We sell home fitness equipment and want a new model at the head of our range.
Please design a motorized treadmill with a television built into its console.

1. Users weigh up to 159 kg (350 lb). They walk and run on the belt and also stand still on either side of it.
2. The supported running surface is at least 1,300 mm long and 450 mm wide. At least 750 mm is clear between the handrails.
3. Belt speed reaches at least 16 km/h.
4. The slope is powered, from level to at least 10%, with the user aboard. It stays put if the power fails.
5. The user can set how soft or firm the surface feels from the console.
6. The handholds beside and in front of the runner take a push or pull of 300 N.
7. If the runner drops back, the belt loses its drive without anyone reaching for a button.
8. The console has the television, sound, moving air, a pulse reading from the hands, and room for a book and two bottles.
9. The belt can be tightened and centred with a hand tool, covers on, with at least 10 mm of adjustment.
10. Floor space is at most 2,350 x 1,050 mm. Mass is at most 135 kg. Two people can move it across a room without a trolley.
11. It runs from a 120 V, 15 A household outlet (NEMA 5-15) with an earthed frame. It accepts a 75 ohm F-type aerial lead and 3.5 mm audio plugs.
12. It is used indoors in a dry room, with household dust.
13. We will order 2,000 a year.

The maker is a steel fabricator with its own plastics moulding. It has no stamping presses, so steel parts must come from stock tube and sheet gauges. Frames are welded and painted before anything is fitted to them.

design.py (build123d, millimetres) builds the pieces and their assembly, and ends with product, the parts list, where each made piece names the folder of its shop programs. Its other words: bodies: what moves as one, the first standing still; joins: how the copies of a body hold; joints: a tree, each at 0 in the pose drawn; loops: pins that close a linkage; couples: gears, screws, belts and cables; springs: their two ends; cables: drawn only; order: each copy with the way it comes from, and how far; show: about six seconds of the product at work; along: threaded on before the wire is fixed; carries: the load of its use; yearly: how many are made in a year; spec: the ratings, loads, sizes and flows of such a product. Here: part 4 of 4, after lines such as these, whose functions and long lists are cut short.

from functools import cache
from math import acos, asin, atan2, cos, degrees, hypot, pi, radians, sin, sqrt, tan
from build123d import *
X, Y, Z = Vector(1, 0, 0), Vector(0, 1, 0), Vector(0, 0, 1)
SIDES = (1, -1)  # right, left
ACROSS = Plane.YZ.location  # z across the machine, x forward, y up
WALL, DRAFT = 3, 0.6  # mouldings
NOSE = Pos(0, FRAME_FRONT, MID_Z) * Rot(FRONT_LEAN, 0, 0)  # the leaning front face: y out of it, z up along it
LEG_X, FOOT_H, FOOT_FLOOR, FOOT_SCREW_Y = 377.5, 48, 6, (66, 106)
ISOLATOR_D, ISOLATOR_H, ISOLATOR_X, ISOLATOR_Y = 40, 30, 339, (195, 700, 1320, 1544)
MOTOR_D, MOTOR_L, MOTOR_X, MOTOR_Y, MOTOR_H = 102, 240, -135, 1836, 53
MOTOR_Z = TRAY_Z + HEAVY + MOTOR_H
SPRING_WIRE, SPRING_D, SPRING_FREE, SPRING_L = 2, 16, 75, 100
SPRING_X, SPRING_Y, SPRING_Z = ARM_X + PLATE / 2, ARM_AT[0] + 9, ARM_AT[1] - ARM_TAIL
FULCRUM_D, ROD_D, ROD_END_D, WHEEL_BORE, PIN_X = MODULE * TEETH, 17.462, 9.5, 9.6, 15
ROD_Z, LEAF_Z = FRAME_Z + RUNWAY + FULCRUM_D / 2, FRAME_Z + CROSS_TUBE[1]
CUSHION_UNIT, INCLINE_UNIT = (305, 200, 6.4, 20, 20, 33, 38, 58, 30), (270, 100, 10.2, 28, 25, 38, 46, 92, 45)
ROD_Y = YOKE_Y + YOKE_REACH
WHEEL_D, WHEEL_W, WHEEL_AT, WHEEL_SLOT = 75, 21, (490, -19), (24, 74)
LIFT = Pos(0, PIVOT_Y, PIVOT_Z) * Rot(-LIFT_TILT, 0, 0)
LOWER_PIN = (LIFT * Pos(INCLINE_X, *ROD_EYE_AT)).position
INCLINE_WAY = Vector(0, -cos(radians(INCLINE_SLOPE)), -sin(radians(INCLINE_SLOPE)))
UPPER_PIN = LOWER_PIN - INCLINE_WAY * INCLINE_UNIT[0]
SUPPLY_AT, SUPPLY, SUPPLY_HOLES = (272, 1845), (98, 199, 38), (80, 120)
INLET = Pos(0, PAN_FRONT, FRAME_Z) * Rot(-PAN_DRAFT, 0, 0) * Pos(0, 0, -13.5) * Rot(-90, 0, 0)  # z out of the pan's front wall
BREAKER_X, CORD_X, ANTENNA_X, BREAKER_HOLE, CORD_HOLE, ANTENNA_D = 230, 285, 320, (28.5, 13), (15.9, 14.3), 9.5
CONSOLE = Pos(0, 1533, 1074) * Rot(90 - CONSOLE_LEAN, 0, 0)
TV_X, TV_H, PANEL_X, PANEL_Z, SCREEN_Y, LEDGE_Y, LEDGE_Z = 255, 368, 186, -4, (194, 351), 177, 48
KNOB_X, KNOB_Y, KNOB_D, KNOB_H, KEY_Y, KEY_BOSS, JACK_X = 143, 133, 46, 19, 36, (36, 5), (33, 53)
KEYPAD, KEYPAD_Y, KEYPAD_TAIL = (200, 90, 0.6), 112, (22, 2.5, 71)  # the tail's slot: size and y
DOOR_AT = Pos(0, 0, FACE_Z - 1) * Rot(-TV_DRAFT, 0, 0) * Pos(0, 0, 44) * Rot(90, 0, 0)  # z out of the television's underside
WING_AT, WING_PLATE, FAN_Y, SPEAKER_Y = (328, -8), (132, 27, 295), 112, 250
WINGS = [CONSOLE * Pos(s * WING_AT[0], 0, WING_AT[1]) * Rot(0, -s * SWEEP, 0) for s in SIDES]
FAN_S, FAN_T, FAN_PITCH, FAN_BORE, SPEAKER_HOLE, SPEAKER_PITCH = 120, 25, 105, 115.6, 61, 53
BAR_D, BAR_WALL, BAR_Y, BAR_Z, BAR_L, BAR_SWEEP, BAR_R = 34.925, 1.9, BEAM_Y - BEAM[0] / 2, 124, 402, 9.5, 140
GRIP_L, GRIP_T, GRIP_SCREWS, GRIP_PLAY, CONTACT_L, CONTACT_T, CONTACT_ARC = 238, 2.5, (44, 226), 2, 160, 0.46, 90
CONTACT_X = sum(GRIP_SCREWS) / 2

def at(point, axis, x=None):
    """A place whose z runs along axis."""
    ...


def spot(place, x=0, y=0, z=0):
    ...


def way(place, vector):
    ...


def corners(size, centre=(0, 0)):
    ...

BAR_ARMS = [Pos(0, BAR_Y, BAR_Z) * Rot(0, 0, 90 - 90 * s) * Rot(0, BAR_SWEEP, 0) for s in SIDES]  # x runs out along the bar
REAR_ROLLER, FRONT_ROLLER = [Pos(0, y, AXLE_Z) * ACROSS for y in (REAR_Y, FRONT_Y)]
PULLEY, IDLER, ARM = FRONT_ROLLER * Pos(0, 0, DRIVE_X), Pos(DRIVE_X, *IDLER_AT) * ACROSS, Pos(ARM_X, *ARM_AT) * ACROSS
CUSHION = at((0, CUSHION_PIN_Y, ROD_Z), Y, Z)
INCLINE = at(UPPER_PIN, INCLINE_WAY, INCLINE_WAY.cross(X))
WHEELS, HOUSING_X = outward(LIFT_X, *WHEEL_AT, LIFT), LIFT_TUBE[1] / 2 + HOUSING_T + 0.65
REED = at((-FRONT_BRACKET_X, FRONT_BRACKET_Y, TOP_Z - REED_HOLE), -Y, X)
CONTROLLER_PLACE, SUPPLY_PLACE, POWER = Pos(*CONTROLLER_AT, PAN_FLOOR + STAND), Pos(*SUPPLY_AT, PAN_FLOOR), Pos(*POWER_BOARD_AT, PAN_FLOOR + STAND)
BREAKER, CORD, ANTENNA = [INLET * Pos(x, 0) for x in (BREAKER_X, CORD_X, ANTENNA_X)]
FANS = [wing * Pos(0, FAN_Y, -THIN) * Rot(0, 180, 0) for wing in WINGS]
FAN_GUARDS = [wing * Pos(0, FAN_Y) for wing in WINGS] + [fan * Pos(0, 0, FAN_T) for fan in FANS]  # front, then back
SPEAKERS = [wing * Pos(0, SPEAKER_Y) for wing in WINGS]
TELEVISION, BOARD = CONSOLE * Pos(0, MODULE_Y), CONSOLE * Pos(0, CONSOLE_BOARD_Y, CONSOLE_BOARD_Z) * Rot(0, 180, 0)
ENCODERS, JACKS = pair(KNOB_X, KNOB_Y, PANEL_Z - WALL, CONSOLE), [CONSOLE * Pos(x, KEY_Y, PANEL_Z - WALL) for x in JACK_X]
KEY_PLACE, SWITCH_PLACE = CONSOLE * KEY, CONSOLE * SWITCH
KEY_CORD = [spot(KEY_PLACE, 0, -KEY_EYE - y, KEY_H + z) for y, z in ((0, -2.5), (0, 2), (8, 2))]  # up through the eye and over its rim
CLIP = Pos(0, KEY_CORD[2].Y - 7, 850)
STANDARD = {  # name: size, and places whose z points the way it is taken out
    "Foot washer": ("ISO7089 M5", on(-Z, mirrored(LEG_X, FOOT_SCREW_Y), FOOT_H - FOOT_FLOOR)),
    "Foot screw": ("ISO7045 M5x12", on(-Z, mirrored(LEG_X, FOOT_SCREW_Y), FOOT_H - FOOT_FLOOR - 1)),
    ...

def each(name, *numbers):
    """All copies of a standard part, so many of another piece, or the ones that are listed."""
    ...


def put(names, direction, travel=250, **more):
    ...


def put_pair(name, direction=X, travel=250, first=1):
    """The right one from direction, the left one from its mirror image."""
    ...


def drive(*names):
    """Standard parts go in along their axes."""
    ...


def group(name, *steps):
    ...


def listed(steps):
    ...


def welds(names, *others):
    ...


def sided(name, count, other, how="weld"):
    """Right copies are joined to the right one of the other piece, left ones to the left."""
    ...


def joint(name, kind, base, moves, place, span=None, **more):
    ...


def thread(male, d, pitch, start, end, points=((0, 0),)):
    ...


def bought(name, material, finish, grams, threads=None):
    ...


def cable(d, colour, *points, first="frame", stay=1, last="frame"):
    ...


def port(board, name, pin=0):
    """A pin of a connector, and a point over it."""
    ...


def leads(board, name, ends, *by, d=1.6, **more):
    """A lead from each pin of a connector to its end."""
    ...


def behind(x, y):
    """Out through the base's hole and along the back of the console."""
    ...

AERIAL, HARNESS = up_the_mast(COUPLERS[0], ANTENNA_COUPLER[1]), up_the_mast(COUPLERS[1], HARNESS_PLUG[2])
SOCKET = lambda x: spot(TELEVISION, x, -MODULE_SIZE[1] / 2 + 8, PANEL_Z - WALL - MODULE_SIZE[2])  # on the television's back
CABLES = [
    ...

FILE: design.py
    *leads(POWER, "reed", [spot(REED, -6, y, 3) for y in (-8, -10)], (110, 1700, 178), (100, 1655, 152), (-200, 1655, 152), (-355, 1655, 152), (-361, 1636, 174)),
    cable(7, "black", *port(POWER, "harness", 5), (100, 1880, 150), (100, 1935, 130), *HARNESS[0]), cable(7, "black", *HARNESS[1], *port(BOARD, "harness", 5)[::-1]),  # eleven cores as one

    cable(5, "white", spot(ANTENNA, 0, 0, -WALL - 8), (ANTENNA_X - 15, 1960, 124), (200, 1960, 124), *AERIAL[0]), cable(5, "white", *AERIAL[1], spot(CONSOLE, 20, 180, -50), SOCKET(20)),
    *leads(BOARD, "television", [SOCKET(x) for x in (0, 3, 6)], spot(CONSOLE, 0, 185, -45)),
    *leads(BOARD, "key", [spot(SWITCH_PLACE, -11.5, y) for y in (6, 8)], spot(SWITCH_PLACE, -25, 7, 5)),
    cable(2, "grey", *port(BOARD, "keypad", 3.5), *[spot(CONSOLE, 0, KEYPAD_TAIL[2], z) for z in (-35, PANEL_Z)]),  # a flat tail of eight tracks
    *[cable(1.2, "white", *port(BOARD, "pulse", k), *behind(s * BAR_L, 60), *[spot(CONSOLE, s * x, y, z) for x, y, z in ((250, 40, -45), (345, 35, 17))],
            *[spot(CONSOLE * arm, x, 0, z) for x, z in ((BAR_L + 2, -26), (BAR_L + 2, -12), (BAR_L - 15, 0), (CONTACT_X + 15, 0))],
            *[spot(CONSOLE * arm, CONTACT_X, side * y) for y in (8, BAR_D / 2 + GRIP_T)]) for k, (side, (s, arm)) in enumerate((side, p) for side in SIDES for p in zip(SIDES, BAR_ARMS))],
    *[lead for s, side, encoder, fan in zip(SIDES, ("right", "left"), ENCODERS, FANS) for lead in (
        *leads(BOARD, side + " knob", [spot(encoder, x, -6, -6.5) for x in (-2.5, 0, 2.5)], spot(encoder, 0, -6, -25)),
        *leads(BOARD, side + " fan", [spot(fan, s * FAN_S / 2, y, 5) for y in (0, 2)], *behind(s * WING_AT[0], FAN_Y)))],
    *[cable(1.6, colour, SOCKET(s * x), spot(CONSOLE, s * x, 170, -50), *behind(s * WING_AT[0], 185), spot(speaker, -s * 60, -50, -30), spot(speaker, x - 43, -22, -22))
      for s, speaker in zip(SIDES, SPEAKERS) for x, colour in ((40, "red"), (46, "black"))],
    *[cable(3, "black", SOCKET(x + 40), spot(CONSOLE, x + 40, 120, -50), spot(jack, 0, 0, -25), spot(jack, 0, 0, -10)) for x, jack in zip(JACK_X, JACKS)],
    cable(2.5, "red", *KEY_CORD, KEY_CORD[2] + (0, -4, -20), spot(CLIP), spot(CLIP, 0, 0, -34), (8, spot(CLIP).Y, 520), (0, spot(CLIP).Y, 460), (-10, spot(CLIP).Y, 520), spot(CLIP, -6, 0, -34), first="key", stay=3),
]

FRAME, SHELL = "dark grey paint", "light grey plastic"
MADE = {
    ("structural steel S355", FRAME): "Side tube, Cross tube, Front tube, Track, Lift leg, Crossbar, Upright tube",
    ("mild steel S235", FRAME): "Upright plate, Rear leg, Leg cheek, Shelf bracket, Deck shelf, Rear bracket, Front bracket, Motor tray, Pivot plate, Upper lug, Cushion lug, Idler post, Spring tab, "
                                "Cover bridge, Bridge post, Hood tab, Frame sleeve, Lower lug, Upright sleeve, Panel bracket, Top plate, Foot plate, Console beam, Console arm, Wing plate, End plate",
    ("mild steel S235", "light grey paint"): "Side handrail, Handrail sleeve, Joint sleeve, Handrail tab, Upper handrail, Pulse bar, Bar lug",
    ("mild steel S235", "zinc steel"): "Rear roller, Front roller, Rear axle, Front axle, Cushion yoke, Belt guide, Idler arm, Track sleeve",
    ("structural steel S355", "zinc steel"): "Pivot sleeve",
    ("alloy steel 42CrMo4", "zinc steel"): "Cushion rod",
    ("spring steel", "blackened steel"): "Leaf spring",
    ("spring steel", "steel"): "Idler spring",
    ("stainless steel 304", "stainless steel"): "Pulse contact",
    ("aluminium 6063-T6", "aluminium"): "Foot rail, Rail bracket, Handrail bracket",
    ("MDF", "dark grey paint"): "Platform",
    ("phenolic laminate", "dark grey plastic"): "Deck face",
    ("rubber", "black rubber"): "Rear foot, Spring pad",
    ("PVC", "grey plastic"): "Rail cover, Long panel, Short panel",
    ("ABS", SHELL): "Right cap, Left cap, Frame cover, Console back, Television housing, Access door",
    ("PP", SHELL): "Console base",
    ("ABS", "grey plastic"): "Knob, Pulse grip, Wheel housing",
    ("ABS", "red plastic"): "Safety key",
    ("ABS V0", SHELL): "Hood",
    ("ABS V0", "grey plastic"): "Hood cover, Belly pan",
    ("PA6-GF30", "black plastic"): "Roller pulley, Idler pulley, Rack",
    ("acetal (POM)", "white plastic"): "Cushion wheel",
    ("FR4", "green"): "Power board, Console board",
}
MOTOR_NAME = "permanent-magnet treadmill motor with flywheel, PJ pulley and cooling fan, 130 V dc 1800 W, 4500 rpm"
INCLINE_NAME = "incline actuator with solid eyes, 24 V 96 W, 8000 N push, 10000 N static, stroke 100, self-locking, with end switches and reed pulse sensor"
CUSHION_NAME = "screw actuator 24 V 36 W, 1500 N, stroke 200, self-locking, with end switches and reed pulse sensor"
ISOLATOR_NAME, FAN_NAME = "rubber isolator 40 x 30, M8 stud and tapped hole", "axial fan 120 x 120 x 25, 24 V 4 W"
WHEEL_NAME = "solid nylon wheel 75 x 21 on a steel bush for M10, 120 kg"
ENCODER_NAME, SWITCH_NAME = "panel rotary encoder with detents, 6 mm flatted shaft, 5 V", "reed switch in a flanged case, 24 V 0.5 A"
WASHER_NAME = "large washer ISO7093 M6, 18 x 1.6"
BOUGHT = {
    "Walking belt": bought("endless treadmill belt 508 x 3230 x 1.6, PVC on polyester, with waxed underside", "rubber", "black rubber", 3100),
    "Motor belt": bought("ribbed belt PJ 610, 8 ribs", "rubber", "black rubber", 40),  # only its back is drawn; the ribs lie in the pulleys' grooves
    "Drive motor": bought(MOTOR_NAME, "steel", "black paint", 8000),
    "Motor rotor": bought(MOTOR_NAME, "steel", "steel", 5000),
    "Incline motor": bought(INCLINE_NAME, "aluminium", "aluminium", 1340), "Incline ram": bought(INCLINE_NAME, "stainless steel", "chrome", 476),
    "Cushion motor": bought(CUSHION_NAME, "aluminium", "aluminium", 820), "Cushion ram": bought(CUSHION_NAME, "stainless steel", "chrome", 398),
    "Isolator stud": bought(ISOLATOR_NAME, "zinc steel", "zinc steel", 28, thread(True, 8, 1.25, 0, -23)),
    "Isolator rubber": bought(ISOLATOR_NAME, "rubber", "black rubber", 37),
    "Isolator plate": bought(ISOLATOR_NAME, "zinc steel", "zinc steel", 22, thread(False, 8, 1.25, ISOLATOR_H, ISOLATOR_H - 8)),
    "Inner ring": {"bought": "BEARING 6204"}, "Outer ring": {"bought": "BEARING 6204"},
    "Idler inner ring": {"bought": "BEARING 608"}, "Idler outer ring": {"bought": "BEARING 608"},
    "Idler spacer": bought("round spacer M8 x 10, outside 12", "steel", "zinc steel", 5),
    "Arm spacer": bought("round spacer M8 x 5, outside 16, nylon", "PA6", "black plastic", 1),
    "Arm screw": bought("hexagon socket shoulder screw 8 x 10, M6 with nylon patch", "alloy steel", "blackened steel", 10, thread(True, 6, 1, 0, -11)),
    "Pivot washer": bought("large washer ISO7093 M10, 30 x 2.5", "steel", "zinc steel", 12),
    "Incline bolt": bought("hexagon socket shoulder screw 10 x 40, M8", "alloy steel", "blackened steel", 39, thread(True, 8, 1.25, 0, -13)),
    "Pivot bush": bought("flanged sintered bush 18 x 24 x 18, flange 30 x 3", "sintered bronze SINT-A50, oil-soaked", "bronze, brass-coloured", 28.55),
    "Track washer": bought(WASHER_NAME, "steel", "zinc steel", 2.8), "Key keeper": bought(WASHER_NAME, "steel", "zinc steel", 2.8),
    "Pulley pin": bought("slotted spring pin ISO 8752 5 x 10", "spring steel", "blackened steel", 0.9),
    "Wheel pin": bought("slotted spring pin ISO 8752 3 x 16", "spring steel", "blackened steel", 0.5),
    "Wheel": bought(WHEEL_NAME, "PA6", "black plastic", 95), "Wheel bush": bought(WHEEL_NAME, "steel", "zinc steel", 19),
    # Tube plugs and cable bushes grip by oversize ribs and barbs, which are drawn pressed flat
    "Leg plug": bought("ribbed tube plug 2.5 x 1.5 in, angled", "LDPE", "black plastic", 14),
    "Handrail plug": bought("ribbed round tube plug 1-5/8 in", "LDPE", "black plastic", 8),
    "Motor controller": bought("PWM treadmill motor controller 120 V 15 A, current-limited, covered", "aluminium", "aluminium", 700),
    "Power supply": bought("cased switching power supply 120 V to 24 V 200 W", "aluminium", "aluminium", 640, thread(False, 3, 0.5, 0, 4, corners(SUPPLY_HOLES))),
    "Safety relay": bought("power relay, flange mounted, coil 24 V 1.9 W, contact 250 V 30 A", "PBT", "black plastic", 90),
    "Breaker switch": bought("rocker switch with thermal circuit breaker 125 V 15 A", "PA6", "red plastic", 15),
    "Strain relief": bought("snap-in strain relief grommet for SJT 14/3 cord", "PA6", "black plastic", 3),
    "Mains plug": bought("moulded mains plug NEMA 5-15P 125 V 15 A on SJT 14/3 cord", "PVC", "black plastic", 30),
    "Frame bush": bought("push-in cable bush, long, for a 22 hole", "PA6", "black plastic", 7), "Upright bush": bought("push-in cable bush for a 22 hole", "PA6", "black plastic", 2),
    "Earth washer": bought("toothed lock washer DIN 6797 A M4", "spring steel", "zinc steel", 0.1),
    "Earth terminal": bought("crimp ring terminal M4, 4-6 mm2", "copper", "tin", 1),
    "Antenna socket": bought("F panel socket 75 ohm, 3/8-32", "brass", "nickel", 8, thread(True, ANTENNA_D, 0.8, -WALL, 12)),
    "Antenna nut": bought("panel nut 3/8-32", "brass", "nickel", 1, thread(False, ANTENNA_D, 0.8, 0, 2.4)),
    "Antenna coupler": bought("F in-line coupler 75 ohm, with both plugs", "brass", "nickel", 15),
    "Harness plug": bought("latching in-line plug and receptacle, 12 poles at 3 mm pitch, 250 V 5 A", "PA6", "black plastic", 8),
    "Reed switch": bought(SWITCH_NAME, "PBT", "black plastic", 4),
    "Television": bought("LCD television module with tuner, amplifier and picture input, 24 V 20 W", "steel", "black plastic", 1200),
    "Fan": bought(FAN_NAME, "PBT", "black plastic", 102), "Fan rotor": bought(FAN_NAME, "PBT", "dark grey plastic", 70),
    "Fan guard": bought("wire finger guard for a 120 mm fan, hole pitch 105", "steel", "zinc steel", 31),
    "Speaker": bought("loudspeaker 66 mm, 8 ohm 5 W", "zinc steel", "black paint", 138),
    "Encoder": bought(ENCODER_NAME, "zinc steel", "zinc steel", 4.5, thread(True, 7, 0.75, 0, 7)), "Encoder shaft": bought(ENCODER_NAME, "aluminium", "aluminium", 1.4),
    "Encoder nut": bought("thin panel nut M7x0.75, hexagon 10, 2 thick, brass", "brass", "nickel", 0.9, thread(False, 7, 0.75, 0, 2)),
    "Audio jack": bought("audio jack socket 3.5 mm, stereo, panel, long neck", "brass", "nickel", 1.3, thread(True, 6, 0.5, 0, 5.5)),
    "Jack nut": bought("thin panel nut M6x0.5", "brass", "nickel", 0.4, thread(False, 6, 0.5, 0, 1.8)),
    "Key switch": bought(SWITCH_NAME, "PBT", "black plastic", 2),
    "Keypad": bought("self-adhesive membrane keypad, 4 x 4 matrix, 24 V 30 mA", "PET", SHELL, 15),
    "Key clip": bought("garment clip on a cord", "acetal", "black plastic", 5),
}
PATCHED = [f"{name} bolt" for name in ("Deck", "Axle", "Motor", "Upright", "Console", "Handrail", "Tab")] + [
    f"{name} screw" for name in ("Foot", "Reed", "Rail", "Cap", "Hood", "Panel", "Base", "Grip")]

FACE, SLOPE, AHEAD, RISE = way(CONSOLE, Z), way(CONSOLE, Y), way(NOSE, Y), way(NOSE, Z)
LEG_WAY, TUBES, LEGS, MASTS = way(LIFT, Y), each("Side tube", 2), each("Lift leg", 2), each("Upright tube", 2)


def roller_steps(name, first):
    return [put(f"{name} roller-1", Z), put(f"{name} axle-1", X, 800), *[put([f"Inner ring-{first + k}", f"Outer ring-{first + k}"], X * s, 80) for k, s in enumerate(SIDES)]]


ORDER = [  # each welded frame is powder-coated before anything is fitted to it
    put("Side tube-1", Z), put([*each("Cross tube", 4), "Front tube-1"], -X), put("Side tube-2", -X), put("Upright plate-1", AHEAD),
    put([*each("Leg cheek", 4), *each("Pivot plate", 2), "Motor tray-1"], -Z), put(each("Rear leg", 2), -Z),
    put([*each("Shelf bracket", 8), *each("Rear bracket", 2), *each("Cushion lug", 2)], Z), put(each("Deck shelf", 8), Z), *put_pair("Frame sleeve"), *put_pair("Frame sleeve", first=3),
    put("Idler post-1, Spring tab-1, Bridge post-1", Z), put([*each("Front bracket", 2), *each("Hood tab", 4)], Z), put("Cover bridge-1", Z), put(each("Upper lug", 2), RISE),
    put("Frame bush-1", -AHEAD, 70),
    put(each("Rear foot", 2), -Z), *drive("Foot washer", "Foot screw"),
    *[put([f"Isolator {part}-{k}" for part in ("stud", "rubber", "plate")], Z) for k in range(1, 9)],
    *[{"put": each("Isolator nut")[k::2], "path": [[0, 0, -22], [-20 * s, 0, 0], [0, 0, -200]]} for k, s in enumerate(SIDES)],

    group("cushioning", put("Cushion motor-1, Cushion ram-1", Z), put("Cushion yoke-1", Y), *drive("Yoke bolt", "Yoke nut"),
          put("Cushion rod-1", X, 700), *put_pair("Cushion wheel"), put(each("Wheel pin", 2), Z, 30)),
    group("tracks", put(each("Track", 2), Z), put(each("Rack", 2), Z), *drive("Rack screw")),
    put("@tracks", -Z), put(each("Track sleeve", 8), Z), put("@cushioning", Z), *drive("Anchor bolt", "Anchor nut"),
    *[step for k in (1, 2) for step in (
        group(f"leaf {k}", *[put(f"{name}-{k}", Z) for name in ("Leaf spring", "Spring pad", "Pad washer", "Pad bolt")], put(f"Pad nut-{k}", -Z)), put(f"@leaf {k}", Z))],
    put(each("Belt guide", 2), Z), *drive("Leaf bolt", "Guide bolt"), put(each("Track washer", 8), -Z, 20), *drive("Track nut"),
    put("Reed switch-1", -Y, 20), *drive("Reed screw"), put("Earth washer-1", Z), put("Earth terminal-1", Z), *drive("Earth screw"),
    group("rear roller", *roller_steps("Rear", 1)),

    group("front roller", *roller_steps("Front", 3), put("Roller pulley-1", -X), put("Pulley pin-1", way(PULLEY, X), 20), *drive("Magnet")),
    put("@front roller", Z), *drive("Axle bolt"), put("Platform-1", Z), put("Deck face-1", Z), *drive("Deck washer", "Deck bolt"), put("@rear roller", Z), *drive("Tension bolt"),
    {"put": ["Walking belt-1"], "in_place": "wound"},  # endless: it is slipped over the platform and the rollers before these are bolted down
    group("idler", put("Idler pulley-1", Z), put("Idler inner ring-1, Idler outer ring-1", X, 40), *put_pair("Idler spacer"), put("Idler arm-1", -X), *drive("Idler bolt", "Idler nut")),
    put("@idler", Z), put("Arm spacer-1", Z), put("Arm screw-1", X, 30), put("Idler spring-1", Z),
    put("Drive motor-1, Motor rotor-1", Z), *drive("Motor washer", "Motor bolt"), {"put": ["Motor belt-1"], "in_place": "wound"},  # endless: it is hung on the front roller first
    put("Incline motor-1, Incline ram-1", INCLINE_WAY, 400), put("Incline bolt-1", X, 60), put("Incline nut-1", -X, 20),
    group("electrics", put("Belly pan-1", Z), put("Motor controller-1, Power supply-1, Power board-1, Safety relay-1", Z), *drive("Controller screw", "Relay screw", "Supply screw", "Power board screw"),
          put("Breaker switch-1, Strain relief-1", way(INLET, Z)), put("Antenna socket-1", -way(INLET, Z), 20), put("Antenna nut-1", way(INLET, Z))),
    put("@electrics", -Z), *drive("Pan screw"), put("Mains plug-1", Z),
    group("lift frame", put("Crossbar-1", Z), *put_pair("Lift leg"), put(each("Lower lug", 2), LEG_WAY), put(each("Leg plug", 2), -LEG_WAY),
          *put_pair("Pivot bush", -X, 30), *put_pair("Pivot bush", X, 30, 3), *put_pair("Pivot sleeve", -X, 70),
          *[put([f"Wheel-{k}", f"Wheel bush-{k}"], LEG_WAY) for k in (1, 2)], put(each("Wheel housing", 2), way(LIFT, Z)), *drive("Wheel bolt", "Wheel nut")),
    put("@lift frame", -Z), *put_pair("Pivot washer"), *drive("Pivot bolt", "Pivot nut"),
    put("Incline bolt-2", X, 60), put("Incline nut-2", -X, 20),
    put(each("Rail bracket", 8), Z), *drive("Bracket screw"), put(each("Foot rail", 2), Z), *drive("Rail screw"), put(each("Rail cover", 2), -Y, 1500),
    put("Right cap-1, Left cap-1", -Y), *drive("Cap screw"), put("Frame cover-1", AHEAD), *drive("Face screw"),
    group("upright", put("Upright tube-1", Z), put(each("Panel bracket", 3), -X), put("Upright tube-2", -X), put(each("Upright sleeve", 4), AHEAD), put("Top plate-1", FACE)),
    group("pulse bar", put("Pulse bar-1", Z), put(each("Bar lug", 2), -FACE), put("Pulse grip-1", -SLOPE), put("Pulse grip-2", SLOPE), *drive("Grip screw"),
          put(each("Pulse contact", 1, 2), -SLOPE), put(each("Pulse contact", 3, 4), SLOPE)),
    group("television", put("Television housing-1", Z), put(["Television-1", "Console board-1", *each("Audio jack", 2)], -FACE), put("Key keeper-1, Key switch-1", -FACE), put("Keypad-1", FACE),
          *[put([f"Encoder-{k}", f"Encoder shaft-{k}"], -FACE) for k in (1, 2)], *drive("Television screw", "Console board screw", "Switch screw"),
          put([*each("Encoder nut", 2), *each("Jack nut", 2)], FACE), put(each("Knob", 2), FACE), put("Access door-1", way(CONSOLE * DOOR_AT, Z)), *drive("Door screw")),
    group("console", put("Console beam-1", Z), put("Foot plate-1", -FACE), *put_pair("Console arm"), *put_pair("End plate"), put(each("Wing plate", 2), FACE),
          *[put([f"Fan-{k + 1}", f"Fan rotor-{k + 1}"], way(fan, Z)) for k, fan in enumerate(FANS)], *[put(f"Speaker-{k + 1}", way(wing, Z)) for k, wing in enumerate(WINGS)],
          *[put(f"Fan guard-{k}", way(place, Z)) for k, place in enumerate(FAN_GUARDS, 1)], *drive("Fan screw", "Guard screw", "Speaker screw"), put("Console base-1", FACE), *drive("Base screw"), put("@pulse bar", FACE), *drive("Bar screw"),
          {"put": ["@television"], "path": [list(FACE * 25), list(SLOPE * 500)]}, *drive("Housing screw"), put("Console back-1", -FACE), *drive("Back screw")),
    group("mast", put("@upright", Z), put("@console", FACE), *drive("Console bolt"), put("Upright bush-1", -FACE, 30), put("Short panel-1", -RISE, 1100), drive("Panel screw")[1]),
    put("@mast", AHEAD), *drive("Upright bolt"), put("Harness plug-1, Antenna coupler-1", AHEAD), put("Long panel-1", AHEAD), drive("Panel screw")[0],
    *[step for k, s in enumerate(SIDES, 1) for step in (
        group(f"handrail {k}", put(f"Side handrail-{k}", Z), put(each("Handrail sleeve", k, k + 2), X), put(f"Joint sleeve-{k}", SLOPE), put(f"Handrail tab-{k}", -FACE),
              put(f"Handrail bracket-{k}", -Z), put(f"Handrail plug-{k}", -Z)), put(f"@handrail {k}", X * s))],
    *drive("Handrail bolt", "Tab bolt"), put("Upper handrail-1", SLOPE), *drive("Hoop screw"),
    group("hood", put("Hood-1", Z), put("Hood cover-1", -Z), *drive("Cover screw")),  # last, once all is wired; its rear is tipped up to pass under the upright
    put("@hood", RISE, 150, turn={"at": list(spot(NOSE, 0, WALL, 54)), "axis": [-1, 0, 0], "angle": 5}), *drive("Hood screw"),
    group("key", put("Safety key-1", Z), *drive("Key magnet")), put("@key", FACE, 30), put("Key clip-1", -Y),
]
BODIES = {
    "feet": [*each("Rear foot", 2), "Mains plug-1"],
    "rotor": ["Motor rotor-1"],
    "front roller": ["Front roller-1", "Roller pulley-1", "Pulley pin-1", "Magnet-1", *each("Outer ring", 3, 4)],
    "rear roller": ["Rear roller-1", *each("Outer ring", 2)],
    "idler arm": ["Idler arm-1", "Idler bolt-1", "Idler nut-1", "Idler inner ring-1", *each("Idler spacer", 2)],
    "idler": ["Idler pulley-1", "Idler outer ring-1"],
    "lift frame": [*LEGS, "Crossbar-1", "Incline bolt-2", "Incline nut-2", *each("Pivot bush", 4),
                   *[c for name in ("Lower lug", "Leg plug", "Wheel bush", "Wheel housing", "Wheel bolt", "Wheel nut") for c in each(name, 2)]],
    "incline motor": ["Incline motor-1"], "incline ram": ["Incline ram-1"],
    "cushion ram": ["Cushion ram-1", "Cushion yoke-1", "Yoke bolt-1", "Yoke nut-1"],
    "cushion rod": ["Cushion rod-1", *each("Cushion wheel", 2), *each("Wheel pin", 2)],
    **{f"wheel {k}": [f"Wheel-{k}"] for k in (1, 2)}, **{f"fan {k}": [f"Fan rotor-{k}"] for k in (1, 2)},
    **{f"knob {k}": [f"Knob-{k}", f"Encoder shaft-{k}"] for k in (1, 2)},
    "key": ["Safety key-1", "Key magnet-1"]}

product = {
    "name": "Motorized treadmill with television console",
    "yearly": 2000,
    "pieces": {
        **{name: {"folder": name.lower().replace(" ", "_"), "material": material, "finish": finish} for (material, finish), names in MADE.items() for name in names.split(", ")},
        **BOUGHT, **{name: {"bought": size + " with nylon patch" * (name in PATCHED)} for name, (size, _) in STANDARD.items()}},
    "bodies": {**BODIES, "frame": [c for c in listed(ORDER) if not any(c in body for body in BODIES.values())]},
    "joins": [
        *welds([*each("Cross tube", 4), "Front tube-1"], *TUBES), *welds(["Upright plate-1", "Motor tray-1", *each("Upper lug", 2)], "Front tube-1"),
        *welds(["Motor tray-1"], "Cross tube-4"), *welds(each("Cushion lug", 2), "Cross tube-2"), *welds(["Idler post-1", "Spring tab-1"], TUBES[1]),
        *welds(each("Leg cheek", 1, 2), "Rear leg-1"), *welds(each("Leg cheek", 3, 4), "Rear leg-2"),
        *welds(["Leg cheek-1"], TUBES[0]), *welds(each("Leg cheek", 2, 3), "Cross tube-1"), *welds(["Leg cheek-4"], TUBES[1]),
        *[j for name, count in (("Shelf bracket", 8), ("Rear bracket", 2), ("Front bracket", 2), ("Pivot plate", 2), ("Frame sleeve", 4)) for j in sided(name, count, "Side tube")],
        *[[f"Deck shelf-{k}", f"Shelf bracket-{k}", "weld"] for k in range(1, 9)], *welds(["Cover bridge-1"], "Front bracket-1", "Bridge post-1"), *welds(["Bridge post-1"], "Motor tray-1"),
        *[[tab, tube, "weld"] for tab, tube in zip(each("Hood tab", 4), ["Front tube-1"] * 2 + TUBES)], *welds(each("Bar lug", 2), "Pulse bar-1"),
        *welds([*LEGS, *each("Lower lug", 2)], "Crossbar-1"), *welds([*each("Panel bracket", 3), "Top plate-1"], *MASTS),
        *welds(["Foot plate-1", *each("Console arm", 2)], "Console beam-1"), *sided("Wing plate", 2, "Console arm"), *sided("End plate", 2, "Console arm"),
        *sided("Upright sleeve", 4, "Upright tube"), *sided("Handrail sleeve", 4, "Side handrail"), *sided("Joint sleeve", 2, "Side handrail"), *sided("Handrail tab", 2, "Side handrail"),
        *[[f"Outer ring-{k + 1}", f"{('Rear', 'Front')[k // 2]} roller-1", "press"] for k in range(4)], *sided("Pivot bush", 4, "Lift leg", "press"),
        ["Roller pulley-1", "Front roller-1", "press"], ["Pulley pin-1", "Roller pulley-1", "press"], ["Pulley pin-1", "Front roller-1", "press"],
        ["Magnet-1", "Roller pulley-1", "glue"], ["Idler outer ring-1", "Idler pulley-1", "press"],
        *sided("Wheel pin", 2, "Cushion wheel", "press"), *[[pin, "Cushion rod-1", "press"] for pin in each("Wheel pin", 2)],
        *sided("Leg plug", 2, "Lift leg", "press"), *sided("Handrail plug", 2, "Side handrail", "press"), *sided("Knob", 2, "Encoder shaft", "press"),
        ["Frame bush-1", "Upright plate-1", "press"], ["Upright bush-1", "Foot plate-1", "press"],
        ["Breaker switch-1", "Belly pan-1", "snap"], ["Strain relief-1", "Belly pan-1", "snap"],
        ["Deck face-1", "Platform-1", "glue"], ["Key magnet-1", "Safety key-1", "glue"], *[[copy, "Television housing-1", "glue"] for copy in ("Key keeper-1", "Keypad-1")],
        *[[f"Pulse contact-{k + 1}", f"Pulse grip-{k // 2 + 1}", "glue"] for k in range(4)]],
    "joints": [
        joint("tilt", "hinge", "feet", "frame", Pos(0, sum(FOOT_SCREW_Y) / 2, FOOT_H / 2) * ACROSS, [0, 7], flexes="Rear foot-1"),  # no pin: the frame rocks on both rubber feet
        joint("motor", "hinge", "frame", "rotor", at((MOTOR_X, MOTOR_Y, MOTOR_Z), X)),
        joint("front roller", "hinge", "frame", "front roller", FRONT_ROLLER), joint("rear roller", "hinge", "frame", "rear roller", REAR_ROLLER),
        # The tension bolts also draw the rear axle along its brackets, to tension and track the belt; it stands as set
        joint("idler arm", "hinge", "frame", "idler arm", ARM, [-10, 0]),  # its spring holds it on the belt; a hand swings it back to change the belt
        joint("idler", "hinge", "idler arm", "idler", IDLER),
        joint("lift", "hinge", "frame", "lift frame", LIFT * ACROSS, [-27.6, 0]),
        joint("swing", "hinge", "frame", "incline motor", at(UPPER_PIN, X), [0, 7.6]),
        joint("incline", "slide", "incline motor", "incline ram", INCLINE, [0, INCLINE_UNIT[1]], holds_by=["Incline motor-1", "Incline ram-1"]),
        joint("cushion", "slide", "frame", "cushion ram", CUSHION, [0, CUSHION_UNIT[1]], holds_by=["Cushion motor-1", "Cushion ram-1"]),
        joint("fulcrum", "hinge", "cushion ram", "cushion rod", at((0, ROD_Y, ROD_Z), X)),
        *[joint(f"{name} {k}", "hinge", base, f"{name} {k}", place) for name, base, places in (("wheel", "lift frame", WHEELS), ("fan", "frame", FANS), ("knob", "frame", ENCODERS))
          for k, place in enumerate(places, 1)],
        joint("key", "slide", "frame", "key", KEY_PLACE * Rot(30, 0, 0), [0, 20], loose=True)],  # it sticks there by its magnet, and its cord pulls it off under the pulse bar
    "loops": [{"between": ["incline ram", "lift frame"], "at": list(LOWER_PIN), "axis": [1, 0, 0]},
              {"between": ["feet", "lift frame"], "type": "slot", "at": list(spot(LIFT, 0, *WHEEL_AT)), "axis": [1, 0, 0], "along": [0, 1, 0]}],
    "couples": [
        {"follows": "front roller", "drive": "motor", "between": ["Roller pulley-1", "Motor rotor-1"], "belt": "Motor belt-1"},
        {"follows": "idler", "drive": "motor", "between": ["Idler pulley-1", "Motor rotor-1"], "belt": "Motor belt-1", "crossed": True},
        {"follows": "rear roller", "drive": "front roller", "between": ["Rear roller-1", "Front roller-1"], "belt": "Walking belt-1"},
        {"follows": "fulcrum", "drive": "cushion", "ratio": -degrees(2 / FULCRUM_D), "between": ["Cushion wheel-1", "Rack-1"]}],
    "springs": [{"copy": "Idler spring-1", "from": ["idler arm", [SPRING_X, SPRING_Y, SPRING_Z]], "to": ["frame", [SPRING_X, SPRING_Y + SPRING_L, SPRING_Z]]}],
    "cables": CABLES,
    "order": ORDER,
    "show": [{"move": {"knob 1": 120, "knob 2": -120}, "seconds": 0.8},
             {"light": True, "move": {"motor": 2880, "fan 1": 1440, "fan 2": 1440}, "seconds": 2, "steady": True},
             {"move": {"incline": 100, "cushion": 200, "motor": 5760}, "seconds": 2}, {"move": {"incline": 0, "cushion": 0, "motor": 7200}, "seconds": 1.5}],
    "carries": [{"on": ["Platform-1"], "newtons": 1560}],
    "spec": {"volts": 120, "watts": 1800, "work": [{"drive": "incline", "by": "motor", "out": "tilt", "travel": 6.5, "newtons": 1560 * 800, "rated": 8000}]},
}
